Hand-over note after the visit to a solar park and façade cleaning contractor.

They clean by hand, on ropes and from lifts, and want to stop sending people onto the glass. They need a tethered climbing robot on suction feet that brushes solar panels and glass with water. We expect to build 12 a year. Build cost should stay under €25,000 each, with no large outlay before the first machine.

**What it must do**
- Work on any slope from flat to vertical, and turn on the spot at the end of a row.
- Clean a strip at least 600 mm wide.
- Travel at 6 m/min on shallow roofs and at 3.5 m/min on steep glass.
- Pass panel edges that stand 20 mm proud of the glass, even if a row of feet finds no hold there.
- Keep its hold if current or air fails, or if somebody presses a stop. They want one stop on the robot and one on the remote control.

**Size and mass**
- Two people carry it: 45 kg at most.
- It rides on a lift platform: 1.0 m wide and 1.2 m long at most, without its tether.

**What it connects to**
- At the robot's end of the tether, their ground unit gives 24 V at 430 W continuous, with peaks to 40 A; air at 7 bar, 600 Nl/min; and demineralised water at 2 bar, 4 l/min. Air may sag to 6.3 bar.
- The 30 m tether is fixed: one 16 mm cable with 2 x 6 mm² for power, a voltage sense pair and the remote control's lines, and two 12 mm hoses. Up to 5 kg of it hangs from the robot.
- If the tether snags, its anchorage on the robot must take 1,400 N.
- A safety rope ends in two legs. Each needs an anchor on the robot good for 1,200 N.

**Surroundings**
Outdoors, wet and dusty, 5 to 45 °C. Their own fitters do the servicing, so worn feet and brushes must be replaceable without taking the frame apart.

## Design

**What vertical wet glass asks**

I size everything at the mass limit. On a vertical wall, 45 kg weighs 441 N, and the hanging tether adds 50 N, so the feet hold 491 N. If I take this load's centre 130 mm off the glass, the overturning moment is 491 × 0.13 = 64 N m. The awkward case is a panel edge under one row of cups, because the rest must then carry everything.

**Feet that can both travel and turn**

The first layout I consider is two frames that step past each other. It stops and reverses a heavy frame at every step, and turning needs another axis. The second is a pair of ordinary upright tracks with cups on them. They travel smoothly, but turning on the spot would drag every gripping cup sideways.

So I lay the loops flat, parallel to the glass. Each is a D with its straight inboard and its arc outboard, and both arcs lie on one circle. Feet on the straights grip for travel; feet on the arcs grip for turning. Two chains do both jobs.

A 90-link chain of 12.7 mm pitch carries nine feet, 127 mm apart. A 118 mm cup spreads to 122 mm as it grips, which leaves 5 mm to the next. With the chain on a 305 mm arc, the gripping cups reach about 428 mm from the centre, or 855 mm overall. Cups are down over 408 mm of each straight, so at least three a side always stand.

Six cups share 491 N, or 82 N each. At 0.7 bar of vacuum a 118 mm cup is pressed on with 0.0109 m² × 70,000 Pa = 765 N. It needs a friction coefficient of 0.11, or 0.21 with a factor of two. With one row over a panel edge, four cups carry 123 N each and need 0.16, or 0.32 with the same factor. Wet, dirty glass has to prove that.

**The leg**

Each cup hangs on an air cylinder of 30 mm stroke beside a linear guide, which takes the side load. The bellows folds 6 mm under vacuum and draws the frame down, so lifted cups clear the glass by 24 mm. If one row misses, the remaining rows stand 127 mm apart and a leg bears 64 / (2 × 0.127) = 252 N. A 20 mm bore gives only 198 N at 6.3 bar. A 25 mm bore gives 491 mm² × 0.63 = 309 N, so I take that. If the robot heads diagonally across the slope, the 146 mm between the two lines of cups counts too, and the worst leg reaches 334 N if I leave out the stagger between the two tracks. The air locked in its cylinder then rises to 334 / 491 mm² = 6.8 bar and the leg sinks about 2 mm. That tilts the frame and takes from the 4 mm left over a panel edge, so it stays open: the tilt has to be worked out, and may ask for a larger bore.

The glass presses at the cup's middle, 46 mm outside the two load rollers that run between the track plates. Four guide rollers take the tilt, in two planes 33 mm apart: 334 × 46 / 33 = 466 N, or 233 N a roller. They run in grooves behind the plates' rims, so the chain only pulls.

Every foot has its own ejector, valves and bus board. A latching valve and a piloted check lock the leg, and a holding valve keeps the vacuum. Only a pulse of air into a separate port frees a cup, so a dead supply frees none. The ejector shuts off once the vacuum stands. Even if all 18 ran at once, they would draw 18 × 30 = 540 Nl/min, which the supply can give.

Air and current reach each moving ring through a rotary union with slip ring that passes through both track plates. The first foot turns it through a link and crank, so the lines pull nothing. Hoses then loop from foot to foot.

**Chains, motors and track plates**

A 14-tooth sprocket has a pitch radius of 28.5 mm. Each chain needs 491 / 2 × 0.0285 = 7.0 N m before friction. The 75:1 worm gear motor gives 10 N m and has a spring brake. It could peak at 20, but its driver limits it to 10, because a snagged tether would otherwise pull too hard on the feet. At 44.7 rpm the chain runs 7.9 m/min. Its hollow output drives a 15 mm shaft in two sealed 6002 bearings. A plain hardened wheel idles at the rear corner, and an HDPE guide on the arc moves outward in 7 mm slots to tighten the chain.

On steep glass a new cup must grip before the old one lifts. It has 408 - 3 × 127 = 27 mm of travel for that and needs about 0.5 s. The feet of the two tracks are staggered, so each 127 mm step has two such slow stretches, 1.0 s in all, and the other 73 mm take 0.55 s at full speed. That gives 4.9 m/min; with ramps I expect 4.3.

At 12 machines a year I avoid tooling. All four track plates are one part, routed from 12.7 mm 6061 in one set-up so that groove, rim and bearing seats agree. The hard anodising that the rollers need isn't in the model yet and must be specified. Holders are milled, and leg brackets are sawn from stock angle. The 216 foot boxes a year are printed in nylon powder, since the cost aim leaves no room for a mould at that number.

**A brush carried ahead**

The brush is 150 mm across and its bristle tips cover 706 mm. A motor inside it would save the belt, but the 40 mm motor doesn't enter the 34 mm core. It lies above the brush, under a folded 5052 hood, and drives by a toothed belt. The 4 N m limit puts 4 / 0.0159 = 251 N into a belt good for 300 N. The PVC core can grow 728 × 0.00007 × 40 = 2 mm; its idle end has 4 mm.

Two 19 mm square tubes of 304 carry the head. They pivot 632 mm behind the brush. Two 25 mm cylinders, 221 mm from the pivot, push with 2 × 343 × 0.221 = 152 N m against about 31 N m for a 5 kg head, and lift the brush 50 mm. Pulling down on a jammed brush, they make 117 N m. That bends each tube with 38 N m at its cylinder's hole, or about 100 MPa.

Fifteen 0.6 mm jets pass about 3 l/min at 2 bar.

**Frame, box and tether**

A deck of 3 mm sheet with two bearers joins the tracks. Side rails and a cross member tie them higher up, and each rail has a rope eye. The main board and the motor drivers sit in a folded box with a clear lid, so a fitter sees them without breaking the seal.

Continuous current is 17.8 A, or 427 W. Over 30 m of 6 mm² the tether loses 17.8 × 0.175 = 3.1 V, so the sense pair lets the ground unit hold 24 V at the robot. Either stop drops a relay that feeds motors, brakes and water; the feet keep their supply. A mesh grip and two wires lead the tether's pull past the plug to an M6 bolt in the deck.

**Building and servicing**

Each track is built upside down on its upper plate: shaft, idler, guide, chain and holders, then the lower plate. Posts, pivot stands, rotary feeds, guide plates with legs, and gear motors follow. The deck, which already carries the rear bearer and the control box, joins the two tracks, and the front bearer goes on; then come the cross member, the rails, the cleaning head and the lines. A cup comes off with two screws from below. To change a holder, the fitter runs it to a rear corner, removes its leg, guide plates and two plugs, and pushes its pin out. The brush comes out after the left end plate.

**Check against the brief**

- Any slope: for a steady climb straight up, the motors give 10 N m for 7.0 before friction and the legs 309 N for 252; diagonally a leg can sink; the start uphill and the grip on wet glass are to be tested.
- Turning on the spot: met by the layout, as each arc grips over 468 mm and so keeps three feet a side down; the torque this takes on steep glass is still to be calculated.
- Strip: met, 706 mm.
- Speed: 7.9 m/min on shallow roofs, met; about 4.3 on steep glass, to be tested.
- 20 mm edges: met for clearance with the legs fully extended, 24 mm; open beside a sunk leg; holding with one row missing is to be tested.
- Hold after a failure or stop: provided by valves and brakes, with a stop button on the robot and a loop through the tether for the remote control's; leakage over time is to be tested.
- Mass: my sum of the pieces is 40 kg, and the specification carries that. It is below 45; to be weighed.
- Size: met, 855 mm over the cups and 1,004 mm from rod ends to tether plug.
- Supply: 427 W of 430 on estimated currents, to be measured; the rest is met, with 21 A peaks, at most 540 Nl/min for the ejectors and some 30 for the legs, and 3 l/min.
- Tether anchorage: 1,400 N puts 70 MPa of shear into the M6 bolt, and the grip is rated 2 kN; the two wires and their eye still need a pull test.
- Rope anchors: the eyes are rated 300 kg; rails and screws still need a proof pull at 1,200 N.
- Weather: seals, drain and vent are provided; to be tested, also for the drivers' heat in the closed box at 45 °C.
- Service: met for feet and brush with the frame whole.
- Cost: not costed; the €25,000 needs a priced parts list before release. Identical track plates, stock sections, bought cylinders and parts without moulds serve it.

One weak spot sets the limit in the motor drivers. With both motors at 20 N m, a snagged tether would load one leg with some 460 N, raise its trapped air to 460 / 491 mm² = 9.4 bar and sink it several millimetres. The cups on the other side would be pulled about as hard and hold with a factor of only 765 / 460 = 1.7; with one row over a panel edge the pull would double to 920 N and tear them off. So the drivers limit each chain to 10 N m on every slope, for a snag pulls about as hard on a shallow roof. With one row missing that still leaves some 460 N on a leg and on a cup. On the way down a wall the weight joins the chains' 702 N: (1,143 × 0.167 - 441 × 0.13) / 0.254 = 526 N, or 10.7 bar in a cylinder rated for 10, so the drivers need a lower limit there. This hold is to be tested, and so is whether the robot still starts uphill.

Other weak spots remain. Steep glass costs nearly half the speed. The hoses between the feet flex on every lap, so their life needs a long run. Eighteen sets of valves are also many places for a leak, so each set needs a leak check before delivery.

design.py (build123d, millimetres) builds the pieces and their assembly, and ends with product, the parts list, where each made piece names the folder of its shop programs. Its other words: bodies: what moves as one, the first standing still; joins: how the copies of a body hold; joints: a tree, each at 0 in the pose drawn; stops: copies that meet at the end of a range; loops: pins that close a linkage; couples: gears, screws, belts and cables; cables: drawn only; order: each copy with the way it comes from, and how far; show: about six seconds of the product at work; along: threaded on before the wire is fixed; carries: the load of its use; yearly: how many are made in a year; spec: the ratings, loads, sizes and flows of such a product; drives: what moves each axis; tools: tool points with their payload. Part 1 of 4:

FILE: design.py
"""Tethered climbing robot for cleaning solar panels and glass: 18 suction feet circulate on two D-shaped tracks, and a roller brush runs ahead on two rods."""

import cmath
from collections import defaultdict, namedtuple
from contextlib import contextmanager
from functools import cache
from math import acos, asin, copysign, cos, degrees, hypot, pi, radians, sin, tan

from build123d import *


# ---------------------------------------------------------------- sizes
# The glass is z = 0, +y is forward, and the origin is the centre of the turning circle.

# Chain: hollow-pin roller chain 1/2 x 1/8 inch, on sprockets to ISO 606 no. 081
PITCH = 12.7
CHAIN_ROLLER_D = 7.75
CHAIN_INNER_W = 3.3
CHAIN_W = 9.3
LINK_H = 9.9
LINK_T = 1.3
HOLLOW_PIN_D = 5.6
HOLLOW_PIN_BORE = 4.2
FEET = 9  # on each track
LINKS_A_FOOT = 10
LINKS = FEET * LINKS_A_FOOT
TEETH = 14
TOOTH_W = 2.8
TOOTH_TIP_D = 61
TOOTH_TIP_W = 1.3  # side relief, which leads in a chain that runs 1 mm high or low
TOOTH_RELIEF_D = 52
TOOTH_SEAT_R = 4.1
TOOTH_SEAT_ANGLE = 114
SPROCKET_HUB_D = 26
SPROCKET_HUB_L = 16
IDLER_HUB = (24, 21.3)
IDLER_FILLET = 0.8
IDLER_TREAD = (2.2, 1.2)
IDLER_BUSH = (15, 17, 9, 23, 1)  # bore, outside, length, flange and its thickness, to ISO 3547

# Track: the line on which chain and guide rollers run is an arc, two corners and a straight
ARC_R = 305
CORNER_R = PITCH / 2 / sin(pi / TEETH)
IDLER_D = 2 * CORNER_R - CHAIN_ROLLER_D - 0.1
CORNER_X = 163.43  # closes a loop of 90 links
ARC_HALF = acos(CORNER_X / (ARC_R - CORNER_R))
CORNER_Y = (ARC_R - CORNER_R) * sin(ARC_HALF)
LOOP = 2 * (ARC_R * ARC_HALF + CORNER_R * (pi - ARC_HALF) + CORNER_Y)
CHAIN_Z = 105
GAP = 16.2  # between the two track plates
PLATE_T = 12.7
FLOOR_T = 3.2
GROOVE_W = 16.2
RIM = 18  # the ledge for the load rollers reaches so far from the line
RIM_WALL = 13  # and the wall for the guide rollers so far
LAND = 12
POCKET_Y = 198
FLOOR_Z = CHAIN_Z + GAP / 2 + FLOOR_T
UNDER_Z = CHAIN_Z - GAP / 2 - FLOOR_T
TRACK_WINDOWS = [(194, 168, 50), (172, 98, 36), (252, 46, 52), (194, 48, 44), (170, 0, 36)]  # x, y to each side, diameter
GUIDE_R = (273, 299.8)
GUIDE_HALF = 45
GUIDE_T = 8
GUIDE_LOBE_D = 24
GUIDE_BUSH_D = 15
TAKE_UP = 7  # the guide is set outward in slots to tighten the chain, by 11 mm of its length in all
SPACER_D = 12
SPIGOT_D = 9
SPIGOT_L = 2.5
SEAT_WASHER = (6.4, 17, 3)  # to DIN 7349; it bridges the spigot's hole and bears on 163 mm2, so that 6 kN press with 37 MPa
PIN_PLUG = (8, 0.5)  # closes a hole over the chain's line at each corner, through which a holder's pin or a pin of the chain is pushed out
PIN_PLUG_HEAD = (10, 1.2)  # the guide rollers pass 0.5 over it
PIN_PLUG_RELIEF = (7.3, 0.9)
PIN_PLUG_KEY = 2.5
PIN_PLUG_ANGLE = 70
PIN_PLUGS = [(CORNER_X + CORNER_R * cos(radians(PIN_PLUG_ANGLE)), s * (CORNER_Y + CORNER_R * sin(radians(PIN_PLUG_ANGLE)))) for s in (1, -1)]
FEED_X = 220  # rotary feed
FEED_D = 36
FEED_PCD = 48
FEED_FLANGE = 5
FEED_CRANK = (96, 14, 4.76)  # centres, width, thickness; crank and link turn the feed and carry its lines
FEED_LINK = (169, 12, 5)
CRANK_TOP = 57
CRANK_SCREWS = [(s * 9, 0) for s in (1, -1)]
FEED_PIN_D = 6
ELBOW_PIN_L = 6
FEED_OUTLET = 50  # degrees ahead of the crank, so that the lines loop well inside the elbow
FEED_CLIP = (40, 25)  # along the link, and the angle at which the lines cross it
LINE_CLIP_H = 6.5

# Bearings, sealed on both sides: bore, outside, width, diameter between the rings
B6002 = (15, 32, 9, 20.4)
B6001 = (12, 28, 8, 17.1)
TIGHT = 0.01  # k5 on shafts, M7 in the brush's seats
SLIP = 0.01  # H7 in the track plates
SEAT_FLOOR = 3.7  # from the track plate's inner face
SEAT_GAP = GAP + 2 * SEAT_FLOOR
BEARING_GAP = SEAT_GAP + 0.2  # the drive shaft floats by the difference, so no screw's force passes through the balls

# Chain drive
MOTOR_PLATE_T = 6.35
GEARBOX_Z = 152
GEARBOX_H = 52
GEARBOX_R = 36
GEARBOX_PILOT_D = 30
WORM_OFFSET = 34
MOTOR_D = 63
MOTOR_X = (45, 120, 165)  # from the output: flange, end of the motor, end of its cap
MOTOR_SCREWS = (15, 25)  # on top of its can, from the flange
SHAFT_Z = (-20.4, 85)  # from the chain's plane
SHAFT_KEYS = [(0, 14), (66, 25)]  # middle and length; keys 5 x 5 to DIN 6885 A
INDEX_AT = (137, 149)

# Frame
POST_D = 15.875
DECK_POSTS = [(157, 40), (157, -40), (157, -155)]
MOTOR_POSTS = [(157, 155), (219, 139)]
TALL_POST = (248, 96)
GUIDE_BOLTS = [(278, 0), (230, 160), (230, -160)]
DECK_Z = 175
DECK_T = 3.04
DECK_W = 336
DECK_Y = (-357, 59)
BEARER = (344, 38.1, 4.76)
BEARER_Y = (40, -338)
HOSE_LANES = (-173, -186)  # water and air cross under the deck, in clips
HOSE_CLIPS_X = (140, 45, -45, -140)
TETHER_BOLT = (40, BEARER_Y[1])
CROSS = (25.4, 12.7)
CROSS_Z = 262
CROSS_POCKET = (456, 20, 10)  # in its underside
CROSS_HOLES = (115, 4)  # from the middle, diameter
RAIL_X = 266
RAIL_W = 30
RAIL_H = 45
RAIL_Z = 250
RAIL_Y = (-380, 352)
RAIL_WALL = 2
RAIL_FLOOR = 3  # of the groove
RAIL_GROOVE = (14, 5)
RAIL_MITRE = 40
RAIL_KEY = (10, 38, 1.9)
RAIL_KEY_Y = (-342, 314)
ROPE_Y = 168  # an eye on each rail takes one leg of the safety rope's bridle
ROPE_SLEEVE_D = 12
STAND_T = 12.7
STAND_TOP = 282
STAND_FOOT_X = (200, 234)
GUSSET = (88, 90, 24)  # along the stand, along the rail, flange
GUSSET_HOLE = (28, 31, 30)  # from the rail, from the stand, diameter
GUSSET_SCREWS = (26, 74)
GUSSET_SCREW_DROP = 15
SHEET_T = 1.52
BEND_R = 2

# Foot: x runs outward from the line between its guide rollers
ROLLER_SPAN = 34
ROLLER_D = 16
ROLLER_W = 7
ROLLER_COLLAR = 2
LOAD_ROLLER = (21.5, 22)  # face and half spacing
WEB_X = (25, 33)
HOLDER_W = 60
HOLDER_H = 46
SPINE_W = 22  # backs the slide rail over its whole length
TONGUE_H = 15
FORK_GAP = 9.7
FORK_ROOT = 13
CHAIN_PIN = (4, 15.8)  # needle roller to DIN 5402; it passes both cheeks, and the track plates keep it in
GUIDE_PLATE_T = 6
GUIDE_SEAT = 1
SEAT_W = WEB_X[1] - WEB_X[0] + 0.1
GUIDE_FACE = HOLDER_H / 2 - GUIDE_SEAT
DRAG_PIN_L = CHAIN_Z - GUIDE_FACE - GUIDE_PLATE_T - CRANK_TOP
ARM_W = 30
CUP_X = 62
CUP_D = 118  # relaxed; the lip spreads to 122 as it grips, 5 clear of the next
CUP_H = 26.65
CUP_DRAW = 6  # how far the bellows folds under vacuum
CUP_SCREWS = (7, 10)  # from the cup's axis, grip
CUP_PORT_Z = 20
EJECTOR_AT = (88, 30)
BLOW_PORT = (11, -6)  # from the ejector's axis
SWITCH_AT = (80, -36)
STROKE = 30
BRACKET = (44.45, 63.5, 6.35, 36)  # stock angle: base, upright, wall, cut length
SLIDE_H = 13  # rail and carriage of size MGN12H
SLIDE_RAIL = (12, 8)
SLIDE_BOLTS = 20
SLIDE_SEAT = (SLIDE_RAIL[0] + 0.15, 1)  # width and depth of the groove that takes the rail's side load
SLIDE_RAIL_Z = (46.5, 126.5)
SLIDE_BLOCK_Z = 72
LIFT_X = 71
ROD_COLLAR = (14, 1.5, 8)  # flange, its thickness, neck; lets the piston rod find its own line beside the slide
ROD_FLOAT = 1
LIFT_BORE = 25  # 344 N at 7 bar, 309 N at 6.3
LIFT_SIDE = 38
LIFT_L = 59.5
LIFT_BOLTS = 26
LIFT_ROD = 10
LIFT_Z = CUP_H + BRACKET[2]
HOSE_CLIP = ((10, -12), 250)  # place on the upper guide plate, and the way the line runs
BUS_CLIP = ((48, 5), 270)
FEED_BUS_CLIP = ((5, -23), 305)  # under the lower guide plate of the first foot
CLIP_H = 5.5
FOOT_BOX = (42, 21, 50)
FOOT_BOARD = (30.4, 46)
FOOT_VALVE = (44, 15, 42)
PCB_T = 1.6

# Cleaning head
ROD_X = 216
ROD = 19.05
ROD_WALL = 1
ROD_Y = (-182, 583)
ROD_Z = 218.5
PIVOT_Y = -125
RAM_Y = TALL_POST[1]
RAM_SIDE = 40  # compact cylinder, bore 25
RAM_L = 52.5
RAM_BOLTS = 28
RAM_STROKE = 20
RAM_LIFT = 17.5  # the rest of the stroke lets the brush be set 7 mm lower as it wears
FORK_W = 36
FORK_SLOT = 24  # leaves the rod free to sway, so that it can't lean on the piston rod
PIVOT_SLOT = 20  # in the stand, which alone locates the rod sideways
FORK_DROP = 43
FORK_BASE = 12
PIN_D = 8
BUSH_D = 12
BUSH_L = 19.6
SLEEVE_D = 8  # takes the saddle bolts' squeeze off the tube
STUB_Y = 220
STUB_X = 122
STOP_X = 157
BRUSH_Y = 507
BRUSH_D = 150
BRUSH_HALF = 366
CORE_D = (42, 34)
CORE_FLOAT = 4  # room for the core to grow, at its idle end
HUB_PLUG = 20
HUB_SCREW = 8
END_X = 371
END_T = 12
END_RECESS = 9
SHOULDER_D = 23
RETAINER_D = 36  # shuts the drive end's bearing in, which alone locates the brush
RETAINER_T = 0.91
RETAINER_PITCH = 47
RETAINER_EAR = 9
CASE_T = 27
CASE_WALL = 10
COVER_T = 3.04
HOOD_W = 86
HOOD_Z = 198
HOOD_LIP = 22
END_TOP = HOOD_Z - SHEET_T - BRUSH_D / 2
SADDLE = (25.4, 31.75, 3.175, 84)  # stock angle: foot, upright, wall, cut length
SADDLE_PITCH = 62
SADDLE_SCREW = 17
BELT_CENTRES = 97.5  # belt HTD 295-5M on two pulleys of 20 teeth: 151 N rated, 251 N peak
BELT_SET = 2  # the motor slides so far each way to tension the belt
BRUSH_PLATE_T = 4.76
BRUSH_PLATE_SCREWS = 28
PULLEY_D = 30.7
PULLEY_FLANGE_D = 36
PULLEY_W = 12
PULLEY_BORE = 10
PIPE_D = 9.525
PIPE_WALL = 1.2
PIPE_AT = (-29, 80)
PIPE_SEAT = 8.5
PIPE_PLUG = (8, 1)  # M8 x 1 in each outer end, taken out through the end of the beam to flush the jets
JET_PITCH = 50
JET_D = 0.6  # 15 jets give 3 l/min at 2 bar

# Control box and air supply
BOX = (240, 315, 102)
BOX_Y = -159.5
BOX_Z = DECK_Z + DECK_T
LID_POST_D = 9.525
LID_POST_IN = (11.5, 8)
LID_MID_Y = -37
LID_T = 4  # clear lid on a foam gasket
LID_OVER = 2
GASKET = (10, 6, 1.6)  # width, thickness, squeeze
SOCKET_X = 58  # bulkhead housings of size Han 6B
SOCKET_Z = 57
SOCKET_CUT = (48, 35)
SOCKET_SCREWS = (70, 32)
SOCKET_H = 36
BUTTON_D = 22  # panel hole to IEC 60947-5-1
STOP_BRACKET = (34, 44, 32)  # width, shelf, leg; it stands the button upright between the rear sockets, with its head 25 over the lid
STOP_Z = 98
STOP_REACH = 25
STOP_CORNER = 12
STOP_SCREWS = [(s * 9, -15) for s in (1, -1)]  # from the top of the bracket
STOP_GLAND = (16, 50)  # thread, height
VENT = (12, 15)  # lets the box breathe, and drains it on steep glass, where the rear wall is its lowest
BONDED_SEALS = {3: (3.1, 6.4, 1.2), 4: (4.1, 7.2, 1)}  # one on each hole in the floor
SINK = (48, 105, 29)
SINK_Y = -93
SINK_Z = 60
SINK_BASE = 4
SINK_GASKET = (0.5, 0.1)  # thickness, squeeze
FIN_T = 2
FINS = 3
SHELF = (50, 100, 38)
SHELF_T = 3.04
SHELF_R = 4
SHELF_Z = 44
PAD_T = 0.3
DRIVER_BOARD = (68, 96)
DRIVER_X = 76
DRIVER_SCREWS = [(x, y) for x in (-2, 28) for y in (-42, 42)]
DRIVER_TERMINALS = [(-24, -22), (-24, 22)]
MAIN_BOARD = (228, 173)
MAIN_Y = 56
STANDOFF_L = 60
MAIN_SCREWS = [(-60, 80), (88, 80), (-90, 2), (90, 2), (-82, -80), (108, -80), (12, -62), (19, 42)]
MAIN_TERMINALS = [(3, -8, -40, 0), (3, -84, 77, 0), (10, -8, 76, 0), (10, 47, 76, 0), (10, -8, 57, 0), (10, 47, 57, 0), (10, -106, 57, 90), (10, -106, 2, 90), (10, -97, -54, 90),
                  (10, 106, 57, 90), (10, 106, 2, 90), *[(6, x, -57, 90) for x in (-77, -56, 31, 55, 77, 98)]]  # poles, x, y, angle
TERMINAL_PITCH = 5.08
TERMINAL_H = 22
CONVERTER_AT = (-72, 56)
RELAY_AT = (-20, -100)
RELAY_TERMINALS = {"supply": (7, -15), "hold in": (-7, -5), "hold out": (7, -5), "coil plus": (7, 5), "coil minus": (-7, 5),
                   "left driver": (-9, 15), "main board": (0, 15), "right driver": (9, 15)}  # the main contact lies between the first and the last three
BLOCK_TERMINALS = {(pole, row): (7 * pole, 7.5 * row) for pole in (1, -1) for row in range(-2, 3)}
BLOCK_AT = (18, -84)
HOSE_PLATE = (88, 114, 3.04)
HOSE_PLATE_Y = -295
BULKHEADS = [(235, -265), (235, -325)]  # water, air
BULKHEAD_D = 20
GAUGE_AT = (-228, -243)
GAUGE_D = 63
MANIFOLD = (25.4, 86, 31.75)
MANIFOLD_Y = -320
MANIFOLD_PORTS = (-20, 0, 20)
GALLERY_X = 8.5
PRESSURE_SWITCH_Y = -29
STRIP = (20, 180, 26)
STRIP_Y = 236
STRIP_POLES = 18
STRIP_PITCH = 9.5
VALVES_Y = (290, 132)  # beam, water
FITTINGS_Z = 270

# ---------------------------------------------------------------- holes
X, Y, Z = Vector(1, 0, 0), Vector(0, 1, 0), Vector(0, 0, 1)
BOTH = (1, -1)
ON_BASE = (Align.CENTER, Align.CENTER, Align.MIN)
COARSE = {3: 0.5, 4: 0.7, 5: 0.8, 6: 1.0}
CLEAR = {3: 3.4, 4: 4.5, 5: 5.5, 6: 6.6, 8: 8.4}
CLINCH = {4: (5.4, 7.9), 5: (6.4, 8.7)}  # hole, body
RIVET_NUT = {4: (6, 10, 4), 5: (7, 11.5, 5.5), 6: (9, 14, 6)}  # hole, length as set, plain length over wall and bulge
CLIP_HOLE = 4
G14, G18 = (13.157, 1.337), (9.728, 0.907)  # pipe threads G1/4 and G1/8 to ISO 228
Bore = namedtuple("Bore", "at way d depth kind through sink pitch")


def drilled(at, way, d, depth, through=True, sink=0):
    return Bore(Vector(at), way, d, depth, "drilled", through, sink, 0)


def reamed(at, way, d, depth):
    return Bore(Vector(at), way, d, depth, "reamed", True, 0, 0)


def tapped(at, way, size, depth, through=False):
    d, pitch = size if isinstance(size, tuple) else (size, COARSE[size])
    return Bore(Vector(at), way, d, depth, "tapped", through, 0, pitch)


def corners(a, b):
    return [(i * a / 2, j * b / 2) for i in BOTH for j in BOTH]


RAM_SCREWS = [(ROD_X + s * RAM_BOLTS / 2, RAM_Y + s * RAM_BOLTS / 2) for s in BOTH]
STAND_SCREWS = [(x, PIVOT_Y) for x in STAND_FOOT_X]
SPACERS = [*DECK_POSTS, *MOTOR_POSTS, TALL_POST, *STAND_SCREWS, *RAM_SCREWS]
FEED_SCREWS = [(FEED_PCD / 2 * cos(radians(a)), FEED_PCD / 2 * sin(radians(a))) for a in (60, 180, 300)]
GEARBOX_SCREWS = corners(44, 36)
WEB_MID = sum(WEB_X) / 2
WEB_SCREWS = [(WEB_MID, s * 23) for s in BOTH]
SIDE_SCREWS = [(WEB_MID, s * 7) for s in BOTH]
SLIDE_SCREWS_Z = [SLIDE_RAIL_Z[0] + 10 + 25 * k for k in range(3)]
SLIDE_X = WEB_X[1] - SLIDE_SEAT[1]
BRACKET_X = SLIDE_X + SLIDE_H
LIFT_SCREWS = [(s * LIFT_BOLTS / 2, -s * LIFT_BOLTS / 2) for s in BOTH]
CROSS_SCREWS = [(RAM_Y + s * 6.5, CROSS_Z + CROSS[1] / 2) for s in BOTH]
STAND_RAIL_SCREWS = [(PIVOT_Y, z) for z in (261, 275)]
HOSE_PLATE_SCREWS = [HOSE_PLATE_Y + s * 40 for s in BOTH]
REGULATOR_SCREWS = [GAUGE_AT[1] + s * 14 for s in BOTH]
LID_POSTS = corners(BOX[0] - 2 * LID_POST_IN[0], BOX[1] - 2 * LID_POST_IN[1]) + [(s * (BOX[0] / 2 - LID_POST_IN[0]), LID_MID_Y) for s in BOTH]
LID_Z = BOX[2] + GASKET[1] - GASKET[2]
ON_SEAL = {thread: SHEET_T + seal[2] for thread, seal in BONDED_SEALS.items()}
FLOOR_SCREWS = [(x, y + s * 27) for x, y in (RELAY_AT, BLOCK_AT) for s in BOTH]
SINK_SCREWS = [(s * 35, 8) for s in BOTH]
HOOD_SCREWS = [(x, s * 32) for x in (-END_X - END_T / 2, END_X + CASE_T - END_T / 2) for s in BOTH]
SADDLE_SCREWS = [(i * ROD_X + j * (ROD / 2 + SADDLE_SCREW), k * SADDLE_PITCH / 2) for i in BOTH for j in BOTH for k in BOTH]
COVER_SCREWS = [(s * 26, z) for z in (92, 30) for s in BOTH]
RETAINER_SCREWS = [(s * RETAINER_PITCH / 2, 0) for s in BOTH]
BRUSH_MOTOR_SCREWS = corners(22.6, 22.6)
PIPE_L = {"long": END_X + PIPE_SEAT + ROD_X - 8, "short": END_X + PIPE_SEAT - ROD_X - 8}


def rail_nuts(side):
    """Holes for blind rivet nuts, by their thread"""
    inner = [(PIVOT_Y + STAND_T / 2 + y, STAND_TOP - GUSSET_SCREW_DROP) for y in GUSSET_SCREWS]
    outer = []
    if side < 0:
        inner += [(STRIP_Y + h.at.Y, FITTINGS_Z + h.at.Z) for h in STRIP_HOLES] + [(MANIFOLD_Y + h.at.Y, FITTINGS_Z + h.at.Z) for h in MANIFOLD_HOLES]
        outer = [drilled((-RAIL_W, y + h.at.Y, FITTINGS_Z - RAIL_Z), X, RIVET_NUT[4][0], RAIL_WALL) for y in VALVES_Y for h in VALVE_HOLES]
    return {4: [drilled((0, y, z - RAIL_Z), X * side, RIVET_NUT[4][0], RAIL_WALL) for y, z in inner] + outer,
            5: [drilled((side * RAIL_W / 2, y, 0), Z, RIVET_NUT[5][0], RAIL_WALL) for y in (HOSE_PLATE_SCREWS if side > 0 else REGULATOR_SCREWS)]}


def rail_holes(side):
    """The rail's origin is the lower edge of its inner face. Frame screws bear on the inner wall, and go in through the outer one."""
    way, middle = X * side, side * RAIL_W / 2
    holes = [tapped((middle, y + s * 11, RAIL_H - RAIL_GROOVE[1]), -Z, 3, RAIL_FLOOR, True) for y in RAIL_KEY_Y for s in BOTH]
    for y, z in CROSS_SCREWS + STAND_RAIL_SCREWS:
        holes += [drilled((side * RAIL_W, y, z - RAIL_Z), -way, 10, RAIL_WALL), drilled((0, y, z - RAIL_Z), way, CLEAR[5], RAIL_WALL)]
    holes += [drilled((middle, ROPE_Y, RAIL_H - RAIL_GROOVE[1]), -Z, ROPE_SLEEVE_D + 0.1, RAIL_FLOOR), drilled((middle, ROPE_Y, 0), Z, CLEAR[8], RAIL_WALL)]
    return holes + [h for nuts in rail_nuts(side).values() for h in nuts]


def jets(length):
    count = round(length / JET_PITCH)
    return [drilled((length / 2 + (k - (count - 1) / 2) * JET_PITCH, 0, -PIPE_D / 2), Z, JET_D, PIPE_WALL + 0.5) for k in range(count)]


def pipe_seat(way, thickness):
    """A seat with a shoulder for the spray pipe, the way through to its plug, and a set screw from the rear edge."""
    edge = 4 - HOOD_W / 2
    return [drilled((0, *PIPE_AT), way, CLEAR[8], thickness), drilled((0, *PIPE_AT), way, 9.6, PIPE_SEAT + 0.5, False),
            tapped((way.X * 4.5, edge, PIPE_AT[1]), Y, 4, PIPE_AT[0] - edge - 4, True)]


STRIP_HOLES = [drilled((6, s * (STRIP[1] / 2 + 5), 0), -X, CLEAR[4], 6) for s in BOTH]
MANIFOLD_HOLES = [drilled((MANIFOLD[0], s * 35, 10), -X, CLEAR[4], MANIFOLD[0]) for s in BOTH]
VALVE_HOLES = [drilled((6, s * 18, 0), -X, CLEAR[4], 6) for s in BOTH]
GUIDE_PLATE_HOLES = [*[tapped((0, s * ROLLER_SPAN / 2, 0), Z, 5, GUIDE_PLATE_T, True) for s in BOTH], *[drilled((x, y, 0), Z, CLEAR[4], GUIDE_PLATE_T) for x, y in WEB_SCREWS]]
HUB_HOLE = tapped((CORE_D[1] / 2, 0, -HUB_SCREW), -X, 4, 7, True)

HOLES = {
    "Track plate": [*[reamed((x, y, FLOOR_T), -Z, SPIGOT_D, FLOOR_T) for x, y in sorted({(x, s * y) for x, y in SPACERS for s in BOTH})],
                    *[tapped((FEED_X + x, y, FLOOR_T), -Z, 3, FLOOR_T, True) for x, y in FEED_SCREWS],
                    *[tapped((x, y, FLOOR_T), -Z, PIN_PLUG, FLOOR_T, True) for x, y in PIN_PLUGS],
                    drilled((CORNER_X - CORNER_R + 5, 0, FLOOR_T), -Z, 3, FLOOR_T)],  # drain, beside the path of the chain pins and smaller than they
    "Chain guide": [drilled((x, y, GUIDE_T), -Z, SPACER_D + 0.2, GUIDE_T) for x, y in GUIDE_BOLTS],
    "Feed crank": [tapped((FEED_CRANK[0], 0, FEED_CRANK[2]), -Z, 5, FEED_CRANK[2], True),
                   *[drilled((x, y, FEED_CRANK[2]), -Z, CLEAR[4], FEED_CRANK[2]) for x, y in CRANK_SCREWS]],
    "Feed link": [drilled((x, 0, FEED_LINK[2]), -Z, d, FEED_LINK[2]) for x, d in ((0, FEED_PIN_D + 0.1), (FEED_LINK[0], FEED_PIN_D + 0.1), (FEED_CLIP[0], CLIP_HOLE))],
    "Drive shaft": [tapped((0, 0, SHAFT_Z[0]), Z, 6, 12)],
    "Idler axle": [tapped((0, 0, SEAT_GAP), -Z, 6, SEAT_GAP, True)],
    "Motor plate": [*[tapped((x, y, MOTOR_PLATE_T), -Z, 5, MOTOR_PLATE_T, True) for x, y in GEARBOX_SCREWS],
                    tapped((INDEX_AT[0] - CORNER_X, INDEX_AT[1] - CORNER_Y, MOTOR_PLATE_T), -Z, (8, 1), MOTOR_PLATE_T, True)],
    "Foot holder": [*[tapped((x, y, s * HOLDER_H / 2), Z * -s, 4, 8.5) for x, y in WEB_SCREWS for s in BOTH],
                    *[drilled((WEB_X[1], s * LOAD_ROLLER[1], 0), -X, 5.1, WEB_X[1] - LOAD_ROLLER[0], sink=11.4) for s in BOTH],
                    *[drilled((WEB_X[1], y, z), -X, 10, WEB_X[1] - WEB_X[0]) for y, z in corners(27, 29)], drilled((19, 3, TONGUE_H / 2), -Z, 7, TONGUE_H),  # to save weight
                    *[tapped((SLIDE_X, 0, z - CHAIN_Z), -X, 3, 8, abs(z - CHAIN_Z) > TONGUE_H / 2) for z in SLIDE_SCREWS_Z],
                    *[tapped((x, s * HOLDER_W / 2, z), Y * -s, 3, 6.5) for x, z in SIDE_SCREWS for s in BOTH]],
    "Lower guide plate": [*GUIDE_PLATE_HOLES, tapped((0, 0, 0), Z, 5, GUIDE_PLATE_T, True), drilled((FEED_BUS_CLIP[0][0], -FEED_BUS_CLIP[0][1], 0), Z, CLIP_HOLE, GUIDE_PLATE_T)],  # the last two take the feed's pin and clip on the first foot
    "Upper guide plate": [*GUIDE_PLATE_HOLES, drilled((LIFT_X, 0, 0), Z, ROD_COLLAR[2] + 2 * ROD_FLOAT, GUIDE_PLATE_T), *[drilled((*at, 0), Z, CLIP_HOLE, GUIDE_PLATE_T) for at, _ in (HOSE_CLIP, BUS_CLIP)]],
    "Foot bracket": [*[tapped((CUP_X - BRACKET_X + s * CUP_SCREWS[0], 0, 0), Z, 5, BRACKET[2], True) for s in BOTH],
                     *[drilled((LIFT_X - BRACKET_X + x, y, 0), Z, CLEAR[5], BRACKET[2]) for x, y in LIFT_SCREWS],
                     drilled((0, 0, 21), X, 18, BRACKET[2]), drilled((0, 0, SLIDE_BLOCK_Z - CUP_H), X, 16, BRACKET[2]),
                     drilled((35, 8, 0), Z, 14, BRACKET[2]), drilled((19, -11, 0), Z, 10, BRACKET[2]),  # to save weight
                     *[drilled((BRACKET[2], y, SLIDE_BLOCK_Z - CUP_H + z), -X, CLEAR[3], BRACKET[2], sink=9) for y, z in corners(SLIDE_BOLTS, SLIDE_BOLTS)]],
    "Deck": [*[tapped((x, BOX_Y + MAIN_Y + y, DECK_T), -Z, 3, DECK_T, True) for x, y in MAIN_SCREWS], *[drilled((x, BOX_Y + y, DECK_T), -Z, CLINCH[4][0], DECK_T) for x, y in FLOOR_SCREWS],
             *[drilled((x, y, DECK_T), -Z, CLIP_HOLE, DECK_T) for x in HOSE_CLIPS_X for y in HOSE_LANES]],
    "Cross member": [*[drilled((s * TALL_POST[0], 0, CROSS[1] / 2), -Z, CLEAR[6], CROSS[1]) for s in BOTH],
                     *[tapped((s * RAIL_X, y - RAM_Y, 0), X * -s, 5, 11.5) for s in BOTH for y, z in CROSS_SCREWS],
                     *[drilled((s * CROSS_HOLES[0], 0, CROSS[1] / 2), -Z, CROSS_HOLES[1], CROSS[1] - CROSS_POCKET[2]) for s in BOTH]],
    "Right rail": rail_holes(1),
    "Left rail": rail_holes(-1),
    "Pivot stand": [*[tapped((x - ROD_X, 0, FLOOR_Z - ROD_Z), Z, 6, 14) for x in STAND_FOOT_X], *[tapped((RAIL_X - ROD_X, 0, z - ROD_Z), -X, 5, 11.5) for y, z in STAND_RAIL_SCREWS],
                    *[tapped((RAIL_X - ROD_X - x, STAND_T / 2, STAND_TOP - GUSSET_SCREW_DROP - ROD_Z), -Y, 4, STAND_T, True) for x in GUSSET_SCREWS],
                    reamed((-FORK_W / 2, 0, 0), X, PIN_D, FORK_W)],
    "Rod": [*[reamed((ROD / 2, y, 0), -X, BUSH_D, ROD) for y in (PIVOT_Y, RAM_Y)], *[reamed((ROD / 2, BRUSH_Y + s * SADDLE_PITCH / 2, 0), -X, SLEEVE_D, ROD) for s in BOTH]],
    "Rod stub": [drilled((ROD_X - ROD / 2 - STOP_X, 0, ROD / 2), -Z, RIVET_NUT[6][0], ROD)],
    "Lift fork": [drilled((0, 0, -FORK_DROP), Z, CLEAR[6], FORK_BASE)],
    "Saddle": [h for s in BOTH for h in (drilled((SADDLE_SCREW, s * SADDLE_PITCH / 2, 0), Z, CLEAR[5], SADDLE[2]), drilled((0, s * SADDLE_PITCH / 2, ROD_Z - HOOD_Z), X, CLEAR[5], SADDLE[2]))],
    "End plate": [*[tapped((x + END_X, y, END_TOP), -Z, 5, 12) for x, y in HOOD_SCREWS if x < 0], *pipe_seat(-X, END_T)],
    "Belt case": [*[tapped((x - END_X, y, END_TOP), -Z, 5, 12) for x, y in HOOD_SCREWS if x > 0], *pipe_seat(X, CASE_T),
                  *[tapped((CASE_T, y, z), -X, 4, 9) for y, z in COVER_SCREWS], *[tapped((0, s * BRUSH_PLATE_SCREWS, BELT_CENTRES), X, 5, 9) for s in BOTH],
                  *[tapped((0, y, z), X, 3, 6) for y, z in RETAINER_SCREWS]],
    "Brush motor plate": [drilled((BRUSH_PLATE_T, y, z), -X, CLEAR[3], BRUSH_PLATE_T, sink=7.2) for y, z in BRUSH_MOTOR_SCREWS],
    "Belt cover": [*[drilled((COVER_T, y, z), -X, CLEAR[4], COVER_T, sink=9.2) for y, z in COVER_SCREWS], drilled((COVER_T, *PIPE_AT), -X, CLEAR[8], COVER_T)],
    "Idle hub": [HUB_HOLE],
    "Drive hub": [HUB_HOLE, tapped((0, 0, 27.5), -Z, 4, 8)],
    "Long spray pipe": [*jets(PIPE_L["long"]), tapped((PIPE_L["long"], 0, 0), -X, PIPE_PLUG, 10)],
    "Short spray pipe": [*jets(PIPE_L["short"]), tapped((0, 0, 0), X, PIPE_PLUG, 10)],
    "Control box": [drilled((x, y, 0), Z, CLEAR[4], SHEET_T) for x, y in LID_POSTS]
                   + [drilled((i * SOCKET_X + x, j * BOX[1] / 2, SOCKET_Z + z), Y * -j, CLINCH[4][0], SHEET_T) for i in BOTH for j in BOTH for x, z in corners(*SOCKET_SCREWS)],
    "Heat sink": [drilled((0, y, z), X, CLEAR[4], SINK_BASE) for y, z in SINK_SCREWS],
    "Stop bracket": [drilled((x, 0, z), -Y, CLINCH[4][0], SHELF_T) for x, z in STOP_SCREWS],
    "Driver shelf": [*[drilled((0, y, SINK_Z + z - SHELF_Z), -X, CLINCH[4][0], SHELF_T) for y, z in SINK_SCREWS],
                     *[tapped((DRIVER_X + x - BOX[0] / 2 + SHEET_T, y, 0), Z, 3, SHELF_T, True) for x, y in DRIVER_SCREWS]],
    "Manifold": [tapped((GALLERY_X, -MANIFOLD[1] / 2, 0), Y, G18, 8), tapped((MANIFOLD[0] / 2, -10, -MANIFOLD[2] / 2), Z, G14, 9), *MANIFOLD_HOLES,
                 *[tapped((MANIFOLD[0], y, 0), -X, G18, 7) for y in MANIFOLD_PORTS], drilled((GALLERY_X, -MANIFOLD[1] / 2, 0), Y, 8, 70, False),
                 *[drilled((MANIFOLD[0], y, 0), -X, 6, 16) for y in MANIFOLD_PORTS],
                 drilled((GALLERY_X, PRESSURE_SWITCH_Y, -MANIFOLD[2] / 2), Z, 4, 14), tapped((GALLERY_X, PRESSURE_SWITCH_Y, -MANIFOLD[2] / 2), Z, G18, 7)],
}
POSTS = {"Deck post": (POST_D, DECK_Z - FLOOR_Z, 6, 15), "Motor post": (POST_D, GEARBOX_Z - MOTOR_PLATE_T - FLOOR_Z, 6, 14),
         "Tall post": (POST_D, CROSS_Z - FLOOR_Z, 6, 15), "Lid post": (LID_POST_D, LID_Z - ON_SEAL[4], 4, 10)}  # diameter, length, thread, its depth
HOLES.update({name: [tapped((0, 0, 0), Z, m, deep), tapped((0, 0, length), -Z, m, deep)] for name, (d, length, m, deep) in POSTS.items()})

# Tapped holes of bought units
HOLES.update({
    "Slide carriage": [tapped((SLIDE_H, y, z), -X, 3, 3.5) for y, z in corners(SLIDE_BOLTS, SLIDE_BOLTS)],
    "Load roller": [tapped((0, 0, 0), Z, 5, ROLLER_COLLAR + ROLLER_W, True)],
    "Feed rotor": [tapped((x, y, CRANK_TOP - FLOOR_Z), Z, 4, 7) for x, y in CRANK_SCREWS],
    "Rope eye": [tapped((0, 0, 0), Z, (8, 1.25), 12, True)],
    "Lift cylinder": [tapped((x, y, z), way, 5, 11) for x, y in corners(LIFT_BOLTS, LIFT_BOLTS) for z, way in ((0, Z), (LIFT_L, -Z))],
    "Lift piston": [tapped((0, 0, 0), -Z, 5, 8)],
    "Beam cylinder": [tapped((x, y, 0), Z, 6, 10) for x, y in corners(RAM_BOLTS, RAM_BOLTS)],
    "Beam piston": [tapped((0, 0, 0), -Z, 6, 12)],
    "Cup plate": [tapped((EJECTOR_AT[0] - CUP_X, EJECTOR_AT[1], CUP_PORT_Z), -Z, G14, 10, True),
                  tapped((SWITCH_AT[0] - CUP_X, SWITCH_AT[1], CUP_PORT_Z), -Z, G18, 10, True)],
    "Regulator": [tapped((0, 0, 0), -Z, G14, 11)],
    "Standoff": [tapped((0, 0, STANDOFF_L), -Z, 3, 7)],
    **{f"Rivet nut M{m}": [tapped((0, 0, -plain), -Z, m, length - plain, True)] for m, (d, length, plain) in RIVET_NUT.items()},
    "Bulkhead nut": [tapped((0, 0, 0), Z, (BULKHEAD_D, 1), 5, True)],
    "Button nut": [tapped((0, 0, 0), Z, (BUTTON_D, 1.5), 5, True)],
    **{name: [tapped((0, 0, 0), Z, (d, 1.5), 5, True)] for name, d in (("Gland nut", STOP_GLAND[0]), ("Vent nut", VENT[0]))},
})


# ---------------------------------------------------------------- features
def block(x, y, z, mode=Mode.ADD):
    """A box between two values on each axis."""
    with Locations((sum(x) / 2, sum(y) / 2, sum(z) / 2)):
        Box(abs(x[1] - x[0]), abs(y[1] - y[0]), abs(z[1] - z[0]), mode=mode)


def about(size, middle=0):
    return middle - size / 2, middle + size / 2


def aim(angle, rise=0):
    """The direction at that angle from x in plan, and so far above level."""
    return X.rotate(Axis.Y, -rise).rotate(Axis.Z, angle)


def boss(d, at, way, length, mode=Mode.ADD):
    with Locations(Plane(at, z_dir=way)):
        Cylinder(d / 2, length, align=ON_BASE, mode=mode)


def hexagon(flats, z, length, mode=Mode.ADD):
    with BuildSketch(Plane.XY.offset(z)) as section:
        RegularPolygon(flats / 2, 6, major_radius=False)
    extrude(section.sketch, length, mode=mode)


def slotted_head(d, seat):
    with Locations(seat):
        Cylinder(d / 2, 0.4 * d, align=ON_BASE)
    with Locations(seat.offset(0.4 * d)):
        Box(1.1 * d, 0.15 * d, 0.3 * d, mode=Mode.SUBTRACT)


def drill(holes):
    for h in holes:
        boss(h.d, h.at, h.way, h.depth, Mode.SUBTRACT)
        if h.kind == "tapped" and not h.through:
            boss(round(h.d - h.pitch, 1), h.at, h.way, h.depth + 3 * h.pitch, Mode.SUBTRACT)
        if h.kind == "drilled" and not h.through:
            with Locations(Plane(h.at + h.way * h.depth, z_dir=h.way)):
                Cone(h.d / 2, 0, 0.3 * h.d, align=ON_BASE, mode=Mode.SUBTRACT)
        if h.sink:
            with Locations(Plane(h.at, z_dir=h.way)):
                Cone(h.sink / 2, 0, h.sink / 2, align=ON_BASE, mode=Mode.SUBTRACT)


def outline(points, plane=Plane.XY):
    """A sketch through corners (u, v), or (u, v, radius) where they are rounded."""
    if sum(a[0] * b[1] - a[1] * b[0] for a, b in zip(points, [*points[1:], points[0]])) < 0:
        points = points[::-1]
    with BuildSketch(plane) as section:
        Polygon(*[p[:2] for p in points], align=None)
        for u, v, radius in (p for p in points if len(p) == 3):
            fillet(section.vertices().sort_by_distance((u, v, 0))[0], radius)
    return section.sketch


def mirrored(points):
    """Corners on one side of the first axis, and their images on the other."""
    return [*points, *[(p[0], -p[1], *p[2:]) for p in reversed(points)]]


def window(u, v, radius, plane=Plane.XY):
    return outline([(u[0], v[0], radius), (u[1], v[0], radius), (u[1], v[1], radius), (u[0], v[1], radius)], plane)


def turn(profile, mode=Mode.ADD):
    """Revolves corners (diameter, z) about z."""
    revolve(outline([(d / 2, z) for d, z in profile], Plane.XZ), Axis.Z, mode=mode)


def stepped(start, *steps, edge=0.5):
    """The profile of a shaft that runs from start through steps (diameter, end), with a lead-in at both ends."""
    profile, z = [], start
    for d, end in steps:
        profile += [(d, z), (d, end)]
        z = end
    first, last = steps[0][0], steps[-1][0]
    return [(0, start), (first - 2 * edge, start), (first, start + edge), *profile[1:-1], (last, z - edge), (last - 2 * edge, z), (0, z)]


def chain_wheel(hub, length, relief_d, tip_d, tip_w):
    """The profile of a hub with a disc whose rim tapers to lead the chain in."""
    half = [(0, length / 2), (hub - 1, length / 2), (hub, length / 2 - 0.5), (hub, TOOTH_W / 2), (relief_d, TOOTH_W / 2), (tip_d, tip_w / 2)]
    return mirrored(half)[::-1]


def flange(at, out, toward, width, height, t=SHEET_T, r=BEND_R):
    """A right-angle bend and its leg. at: the middle of the outer corner line; out: the way the leg faces; toward: the way it points."""
    with BuildSketch(Plane(at, x_dir=out, z_dir=out.cross(toward))) as section:
        with Locations((-r - t, r + t)):
            Circle(r + t)
            Circle(r, mode=Mode.SUBTRACT)
            Rectangle(r + t, r + t, align=(Align.MIN, Align.MAX), mode=Mode.INTERSECT)
        with Locations((0, height)):
            Rectangle(t, height - r - t, align=Align.MAX)
    extrude(section.sketch, width / 2, both=True)


def keyway(d, z, width, length, depth):
    with BuildSketch(Plane.YZ.offset(d / 2 - depth)) as slot:
        with Locations((0, z)):
            SlotOverall(length, width, rotation=90)
    extrude(slot.sketch, depth, mode=Mode.SUBTRACT)


# ---------------------------------------------------------------- turned pieces
BEARING_TOP = BEARING_GAP / 2 + B6002[2]
PLUG_T = 7
HUB_SHOULDER = (16, END_X - BRUSH_HALF)
HUB_STEPS = [(CORE_D[1] - 0.1, 0), (CORE_D[0] - 2, 3), HUB_SHOULDER]
PULLEY_SEAT = HUB_SHOULDER[1] + CASE_WALL + 1
HUB_NOSE = (PULLEY_BORE - 0.03, PULLEY_SEAT - 0.5)  # starts behind the pulley, whose screw so clamps spacer and inner ring against the hub's shoulder
PROFILES = {
    "Track spacer": stepped(-SPIGOT_L, (SPIGOT_D - 0.05, 0), (SPACER_D, GAP), (SPIGOT_D - 0.05, GAP + SPIGOT_L), edge=0.3),
    "Guide bush": stepped(0, (GUIDE_BUSH_D, (GAP - GUIDE_T) / 2 - 0.1), (SPACER_D, GAP / 2), edge=0.3),
    "Drive sprocket": chain_wheel(SPROCKET_HUB_D, SPROCKET_HUB_L, TOOTH_RELIEF_D, TOOTH_TIP_D, TOOTH_TIP_W),
    "Drive shaft": stepped(SHAFT_Z[0], (B6002[0] + TIGHT, BEARING_TOP), (20, BEARING_TOP + 3), (B6002[0] - 0.02, SHAFT_Z[1])),
    "Distance ring": stepped(0, (20, (BEARING_GAP - SPROCKET_HUB_L) / 2), edge=0.3),
    "Idler wheel": chain_wheel(*IDLER_HUB, IDLER_D - 2 * IDLER_TREAD[1], IDLER_D, IDLER_TREAD[0]),
    "Idler axle": stepped(0, (IDLER_BUSH[0] - 0.06, SEAT_GAP)),
    "Idler plug": stepped(0, (B6002[1] - 0.06, PLUG_T)),
    "Pin plug": [(0, -PIN_PLUG_HEAD[1]), (PIN_PLUG_HEAD[0], -PIN_PLUG_HEAD[1]), *stepped(-PIN_PLUG_HEAD[1], (PIN_PLUG_HEAD[0], 0), PIN_PLUG_RELIEF, (PIN_PLUG[0], FLOOR_T), edge=0.3)[3:]],
    "Rod collar": stepped(-ROD_COLLAR[1], (ROD_COLLAR[0], 0), (ROD_COLLAR[2], GUIDE_PLATE_T + 0.1), edge=0.2),
    "Rope sleeve": stepped(0, (ROPE_SLEEVE_D, RAIL_H - RAIL_WALL), edge=0.3),
    "Rod bush": stepped(-BUSH_L / 2, (BUSH_D + 0.04, BUSH_L / 2), edge=0.3),
    "Rod sleeve": stepped(-ROD / 2, (SLEEVE_D + 0.04, ROD / 2), edge=0.2),
    "Pivot pin": stepped(-3, (12, 0), (PIN_D - 0.05, FORK_W + 0.2), (6, FORK_W + 1), (PIN_D - 0.05, FORK_W + 3.5)),  # groove to DIN 6799
    "Idle hub": stepped(-HUB_PLUG, *HUB_STEPS, (B6001[0] + TIGHT, PULLEY_SEAT - 2)),
    "Drive hub": [*stepped(-HUB_PLUG, *HUB_STEPS, (B6001[0] + TIGHT, HUB_NOSE[1]))[:-1], HUB_NOSE, *stepped(HUB_NOSE[1], (HUB_NOSE[0], HUB_NOSE[1] + PULLEY_W))[3:]],
    "Pulley spacer": stepped(0, (HUB_SHOULDER[0], PULLEY_SEAT - HUB_SHOULDER[1] - B6001[2]), edge=0.2),
    **{name: stepped(0, (d, length)) for name, (d, length, m, deep) in POSTS.items()},
}
BORES = {"Track spacer": CLEAR[6], "Guide bush": CLEAR[6], "Drive sprocket": B6002[0] + 0.03, "Distance ring": B6002[0] + 0.03, "Idler wheel": IDLER_BUSH[1], "Idler plug": CLEAR[6],
         "Rod bush": PIN_D, "Rod sleeve": CLEAR[5], "Rod collar": 5.3, "Rope sleeve": CLEAR[8], "Pulley spacer": B6001[0] + 0.1}
HUB_HOLLOW = (22, 16)
HUB_KEY = (PULLEY_SEAT + 5.7, 3, 8, 1.8)  # key 3 x 3 to DIN 6885 A
HUB_KEYWAY = 9.8  # from the axis, for a 5 x 5 key to DIN 6885


def make_turned(name):
    """Spacers, rings, posts, axles, bushes, collars and pins."""
    with BuildPart() as part:
        turn(PROFILES[name])
        if name in BORES:
            Hole(BORES[name] / 2)
        drill(HOLES.get(name, []))
    return part.part


def make_pin_plug():
    """Its end lies flush with the track plate's inner face, and its socket is smaller than the pins that slide over it."""
    with BuildPart() as part:
        turn(PROFILES["Pin plug"])
        hexagon(PIN_PLUG_KEY, -PIN_PLUG_HEAD[1], PIN_PLUG_HEAD[1] + FLOOR_T, Mode.SUBTRACT)
    return part.part


def make_drive_sprocket():
    half, flank = radians(TOOTH_SEAT_ANGLE / 2), 8
    seat = Vector(-TOOTH_SEAT_R * cos(half), TOOTH_SEAT_R * sin(half))
    tip = seat + Vector(sin(half), cos(half)) * flank
    with BuildPart() as part:
        turn(PROFILES["Drive sprocket"])
        with BuildSketch():
            with PolarLocations(CORNER_R, TEETH):
                Circle(TOOTH_SEAT_R)
                Polygon((seat.X, -seat.Y), (tip.X, -tip.Y), (tip.X, tip.Y), (seat.X, seat.Y), align=None)
        extrude(amount=TOOTH_W, both=True, mode=Mode.SUBTRACT)
        Hole(BORES["Drive sprocket"] / 2)
        block((0, HUB_KEYWAY), about(5), about(SPROCKET_HUB_L), Mode.SUBTRACT)
    return part.part


def make_idler_wheel():
    """It bears the chain's full pull in a climb, and runs on two bushes."""
    with BuildPart() as part:
        turn(PROFILES["Idler wheel"])
        roots = part.edges().filter_by(GeomType.CIRCLE).filter_by_position(Axis.Z, -TOOTH_W, TOOTH_W).sort_by(SortBy.RADIUS)[:2]
        fillet(roots, IDLER_FILLET)
        Hole(BORES["Idler wheel"] / 2)
    return part.part


def make_drive_shaft():
    with BuildPart() as part:
        turn(PROFILES["Drive shaft"])
        for z, length in SHAFT_KEYS:
            keyway(B6002[0] + TIGHT, z, 5, length, 3)
        drill(HOLES["Drive shaft"])
    return part.part


def make_hub(name):
    with BuildPart() as part:
        turn(PROFILES[name])
        boss(HUB_HOLLOW[0], (0, 0, -HUB_PLUG), Z, HUB_HOLLOW[1], Mode.SUBTRACT)
        if name == "Drive hub":
            keyway(PULLEY_BORE, *HUB_KEY)
        drill(HOLES[name])
    return part.part


# ---------------------------------------------------------------- track
def track_line(offset):
    """The area inside the chain's line, grown by offset."""
    corner, halfway = CORNER_R + offset, (ARC_HALF + pi) / 2
    x, y = (ARC_R + offset) * cos(ARC_HALF), (ARC_R + offset) * sin(ARC_HALF)
    with BuildSketch() as area:
        with BuildLine():
            ThreePointArc((x, -y), (ARC_R + offset, 0), (x, y))
            for s in BOTH:
                ThreePointArc((x, s * y), (CORNER_X + corner * cos(halfway), s * (CORNER_Y + corner * sin(halfway))), (CORNER_X - corner, s * CORNER_Y))
            Line((CORNER_X - corner, CORNER_Y), (CORNER_X - corner, -CORNER_Y))
        make_face()
    return area.sketch


def make_track_plate():
    """Four alike: upper and lower, left and right. The guide rollers run in the groove behind the projecting rim."""
    with BuildPart() as part:
        extrude(track_line(RIM), FLOOR_T, dir=Z)
        extrude(track_line(RIM_WALL), PLATE_T, dir=Z)
        with BuildSketch(Plane.XY.offset(FLOOR_T)) as pockets:
            add(track_line(-LAND))
            Rectangle(2 * ARC_R, 2 * POCKET_Y, mode=Mode.INTERSECT)
            fillet(pockets.vertices(), 8)
        extrude(amount=PLATE_T, dir=Z, mode=Mode.SUBTRACT)
        with BuildSketch(Plane.XY.offset(FLOOR_T)):
            add(track_line(GROOVE_W / 2))
            add(track_line(-GROOVE_W / 2), mode=Mode.SUBTRACT)
        extrude(amount=PLATE_T, dir=Z, mode=Mode.SUBTRACT)
        for s in BOTH:
            boss(B6002[1] + SLIP, (CORNER_X, s * CORNER_Y, SEAT_FLOOR), Z, PLATE_T, Mode.SUBTRACT)
            for x, y, d in [(CORNER_X, CORNER_Y, B6002[1] - 4), *TRACK_WINDOWS]:
                boss(d, (x, s * y, 0), Z, PLATE_T, Mode.SUBTRACT)
        boss(FEED_D + 0.4, (FEED_X, 0, 0), Z, FLOOR_T, Mode.SUBTRACT)
        with BuildSketch():
            with Locations(*[(x + TAKE_UP / 2, y) for x, y in GUIDE_BOLTS]):
                SlotCenterToCenter(TAKE_UP, CLEAR[6])
        extrude(amount=FLOOR_T, mode=Mode.SUBTRACT)
        drill(HOLES["Track plate"])
    return part.part


def make_chain_guide():
    """Holds the chain out on the arc and tensions it; thin enough to pass between the holders' cheeks"""
    with BuildPart() as part:
        with BuildSketch() as sector:
            Circle(GUIDE_R[1])
            Circle(GUIDE_R[0], mode=Mode.SUBTRACT)
            add(outline([(0, 0), *mirrored([(ARC_R, ARC_R * tan(radians(GUIDE_HALF)))])]), mode=Mode.INTERSECT)
            fillet([v for v in sector.vertices() if abs(v.Y) > 1], 10)
            with Locations(*GUIDE_BOLTS):
                Circle(GUIDE_LOBE_D / 2)
            fillet([v for v in sector.vertices() if any(abs(Vector(v) - Vector(at)) < GUIDE_LOBE_D / 2 + 0.1 for at in GUIDE_BOLTS)], 8)
        extrude(amount=GUIDE_T)
        drill(HOLES["Chain guide"])
    return part.part

def make_motor_plate():
    with BuildPart() as part:
        with BuildSketch():
            add(outline([(-39, -86, 6), (70, -96, 10), (70, -40, 10), (36, 32, 10), (-39, 32, 6)]))
            add(outline([(9, -74, 6), (39, -77, 6), (52, -46, 6), (45, -32, 6), (9, -32, 6)]), mode=Mode.SUBTRACT)
            add(window((-29, 0), (-56, -30), 6), mode=Mode.SUBTRACT)
            Circle(GEARBOX_PILOT_D / 2 + 0.15, mode=Mode.SUBTRACT)
            with Locations(*[(x - CORNER_X, y - CORNER_Y) for x, y in MOTOR_POSTS]):
                Circle(CLEAR[6] / 2, mode=Mode.SUBTRACT)
        extrude(amount=MOTOR_PLATE_T)
        drill(HOLES["Motor plate"])
    return part.part


def make_feed_arm(name, centres, width, thickness):
    with BuildPart() as part:
        with BuildSketch():
            with Locations((centres / 2, 0)):
                SlotCenterToCenter(centres, width)
            if name == "Feed crank":
                SlotCenterToCenter(2 * CRANK_SCREWS[0][0], width)
        extrude(amount=thickness)
        drill(HOLES[name])
    return part.part


# ---------------------------------------------------------------- foot
CHAIN_BRACKET = [(LOAD_ROLLER[0], -6), (LOAD_ROLLER[0], 12.5), (12, 12.5, 3.5), (12, 22.5, 4), (-5.5, 22.5, 5), (-5.5, 12, 5), (10, -6, 5)]
SPINE_Z = SLIDE_RAIL_Z[0] - CHAIN_Z


def make_foot_holder():
    """Its tongue carries the two load rollers between the track plates, and two cheeks that straddle the chain. Their slots let the chain be set outward on the arc."""
    face = LOAD_ROLLER[0]
    with BuildPart() as part:
        block(WEB_X, about(HOLDER_W), about(HOLDER_H))
        block(WEB_X, about(SPINE_W), (SPINE_Z, 0))
        plan = [(WEB_X[0], -HOLDER_W / 2), (WEB_X[0], HOLDER_W / 2), (face, HOLDER_W / 2), (*CHAIN_BRACKET[1], 3.5), *CHAIN_BRACKET[2:], (*CHAIN_BRACKET[0], 3.5), (face, -HOLDER_W / 2)]
        extrude(outline(plan), TONGUE_H / 2, both=True)
        block((-ROLLER_D, FORK_ROOT), about(HOLDER_W), about(FORK_GAP), Mode.SUBTRACT)
        block((SLIDE_X, WEB_X[1]), about(SLIDE_SEAT[0]), (SPINE_Z, HOLDER_H / 2), Mode.SUBTRACT)
        with BuildSketch():
            with Locations((TAKE_UP / 2, ROLLER_SPAN / 2)):
                SlotCenterToCenter(TAKE_UP, CHAIN_PIN[0] + 0.1)
        extrude(amount=TONGUE_H, both=True, mode=Mode.SUBTRACT)
        drill(HOLES["Foot holder"])
    return part.part


GUIDE_HEAD = [(-8, 25, 7), (20, 29.5, 20), (38, 29.5, 4)]
GUIDE_WINDOW = ((5.5, 18.5), about(36), 6)  # in the lower plate
GUIDE_POCKET = [(-4, 11, 3.5), (7, 11, 3.5), (7, 22, 3.5), (21, 22, 3.5)]  # in the upper plate's underside
ARM_POCKET = ((41, 60), about(18), 3.5)
GUIDE_POCKET_DEPTH = 3.5


def make_guide_plate(name):
    """The roller side is z = 0, and a groove seats the holder. The upper plate has the arm for the piston rod, the lower a notch for the slide."""
    upper = [(40, ARM_W / 2, 7), (LIFT_X + 10, ARM_W / 2, 8)]
    lower = [(38, 15, 1), (WEB_X[0] - 1.5, 15, 5)]
    with BuildPart() as part:
        extrude(outline(mirrored(GUIDE_HEAD + (upper if name == "Upper guide plate" else lower))), GUIDE_PLATE_T)
        block((WEB_X[0] - 0.05, WEB_X[1] + 0.05), about(2 * HOLDER_W), (0, GUIDE_SEAT), Mode.SUBTRACT)
        if name == "Lower guide plate":
            extrude(window(*GUIDE_WINDOW), GUIDE_PLATE_T, mode=Mode.SUBTRACT)
        else:
            for pocket in (outline(mirrored(GUIDE_POCKET)), window(*ARM_POCKET)):
                extrude(pocket, GUIDE_POCKET_DEPTH, mode=Mode.SUBTRACT)
        drill(HOLES[name])
    return part.part


def make_angle(name, base, upright, wall, length):
    """A length of stock angle along y, with its outer corner on the axis."""
    with BuildPart() as part:
        extrude(outline([(0, 0), (base, 0), (base, wall), (wall, wall), (wall, upright), (0, upright)], Plane.XZ), length / 2, both=True)
        drill(HOLES[name])
    return part.part


BOARD_SLOT = (9, 40, 4)  # from, to, distance from the holder's side
FOOT_BOX_DROP = 23
BOX_NOTCH = (7.5, 11)
BOX_LEADS = {"bus in": ((23, -12, FOOT_BOX[2]), aim(90, 45), 4), "bus out": ((14, -FOOT_BOX[1], 39), aim(270, -45), 4),  # where each leaves the wall, its way and its diameter
             "vacuum": ((FOOT_BOX[0], -14, 39), X, 3), "valve": ((BOX_NOTCH[0], -10, 3.5), -X, 3)}


def make_foot_box():
    """Open toward the glass; the board slides up two slots and is potted with its leads, which seals and grips them."""
    length, width, height = FOOT_BOX
    with BuildPart() as part:
        extrude(window((0, length), (-width, 0), 2), height)
        fillet(part.edges().group_by(Axis.Z)[-1], 1)
        block((BOARD_SLOT[0] + 1, BOARD_SLOT[1] - 1), (1.5 - width, -1.5), (0, height - 1.5), Mode.SUBTRACT)
        block(BOARD_SLOT[:2], (-BOARD_SLOT[2] - PCB_T - 0.3, -BOARD_SLOT[2]), (0, height - 1.5), Mode.SUBTRACT)
        for x, z in SIDE_SCREWS:
            boss(CLEAR[3], (x - WEB_X[0], 0, FOOT_BOX_DROP + z), -Y, width, Mode.SUBTRACT)
        block((0, BOX_NOTCH[0]), (-width, -FOOT_VALVE[1]), (0, height - 12), Mode.SUBTRACT)
        block((0, BOX_NOTCH[0]), (-width, 0), (0, BOX_NOTCH[1]), Mode.SUBTRACT)
        for at, way, d in BOX_LEADS.values():
            boss(d + 0.5, Vector(at) + way * 3, -way, 8, Mode.SUBTRACT)
    return part.part


def make_board(size, screws=()):
    with BuildPart() as part:
        with BuildSketch():
            Rectangle(*size)
            for at in screws:
                with Locations(at):
                    Circle(1.6, mode=Mode.SUBTRACT)
        extrude(amount=PCB_T)
    return part.part


# ---------------------------------------------------------------- frame
DECK_WINDOWS = [((-110, -32), (-298, -204)), ((32, 110), (-298, -204)), ((-82, 82), (-157, -69)), ((-52, 80), (-54, -10))]
BEARER_WINDOWS = [(about(38, s * 69), about(22)) for s in BOTH]  # under the sockets


def make_deck():
    with BuildPart() as part:
        with BuildSketch():
            add(window(about(DECK_W), DECK_Y, 4))
            for x, y in DECK_WINDOWS:
                add(window(x, y, 10), mode=Mode.SUBTRACT)
            for x, (y0, y1) in BEARER_WINDOWS:
                add(window(x, (BEARER_Y[0] + y0, BEARER_Y[0] + y1), 6), mode=Mode.SUBTRACT)
            with Locations(*[(s * x, y) for x, y in (*DECK_POSTS, (DECK_POSTS[0][0], BEARER_Y[1])) for s in BOTH], TETHER_BOLT):
                Circle(CLEAR[6] / 2, mode=Mode.SUBTRACT)
            with Locations(*[(x, BOX_Y + y) for x, y in LID_POSTS]):
                Circle(CLEAR[4] / 2, mode=Mode.SUBTRACT)
        extrude(amount=DECK_T)
        drill(HOLES["Deck"])
    return part.part


def make_bearer():
    with BuildPart() as part:
        with BuildSketch():
            RectangleRounded(*BEARER[:2], 2)
            for x, y in BEARER_WINDOWS:
                add(window(x, y, 6), mode=Mode.SUBTRACT)
            with Locations(*[(s * DECK_POSTS[0][0], 0) for s in BOTH], (TETHER_BOLT[0], 0)):
                Circle(CLEAR[6] / 2, mode=Mode.SUBTRACT)
        extrude(amount=BEARER[2])
    return part.part


def make_cross_member():
    with BuildPart() as part:
        Box(2 * RAIL_X, *CROSS)
        extrude(window(about(CROSS_POCKET[0]), about(CROSS_POCKET[1]), 7, Plane.XY.offset(-CROSS[1] / 2)), CROSS_POCKET[2], mode=Mode.SUBTRACT)
        drill(HOLES["Cross member"])
    return part.part


def rail_section():
    """Outside and hollow of the profile, as (height, across) about the middle of its underside."""
    half, groove, floor = RAIL_W / 2, RAIL_GROOVE[0] / 2, RAIL_H - RAIL_GROOVE[1]
    outside = mirrored([(0, half), (RAIL_H, half), (RAIL_H, groove), (floor, groove)])
    hollow = mirrored([(RAIL_WALL, half - RAIL_WALL), (RAIL_H - RAIL_WALL, half - RAIL_WALL), (RAIL_H - RAIL_WALL, groove + RAIL_WALL), (floor - RAIL_FLOOR, groove + RAIL_WALL)])
    return outside, hollow
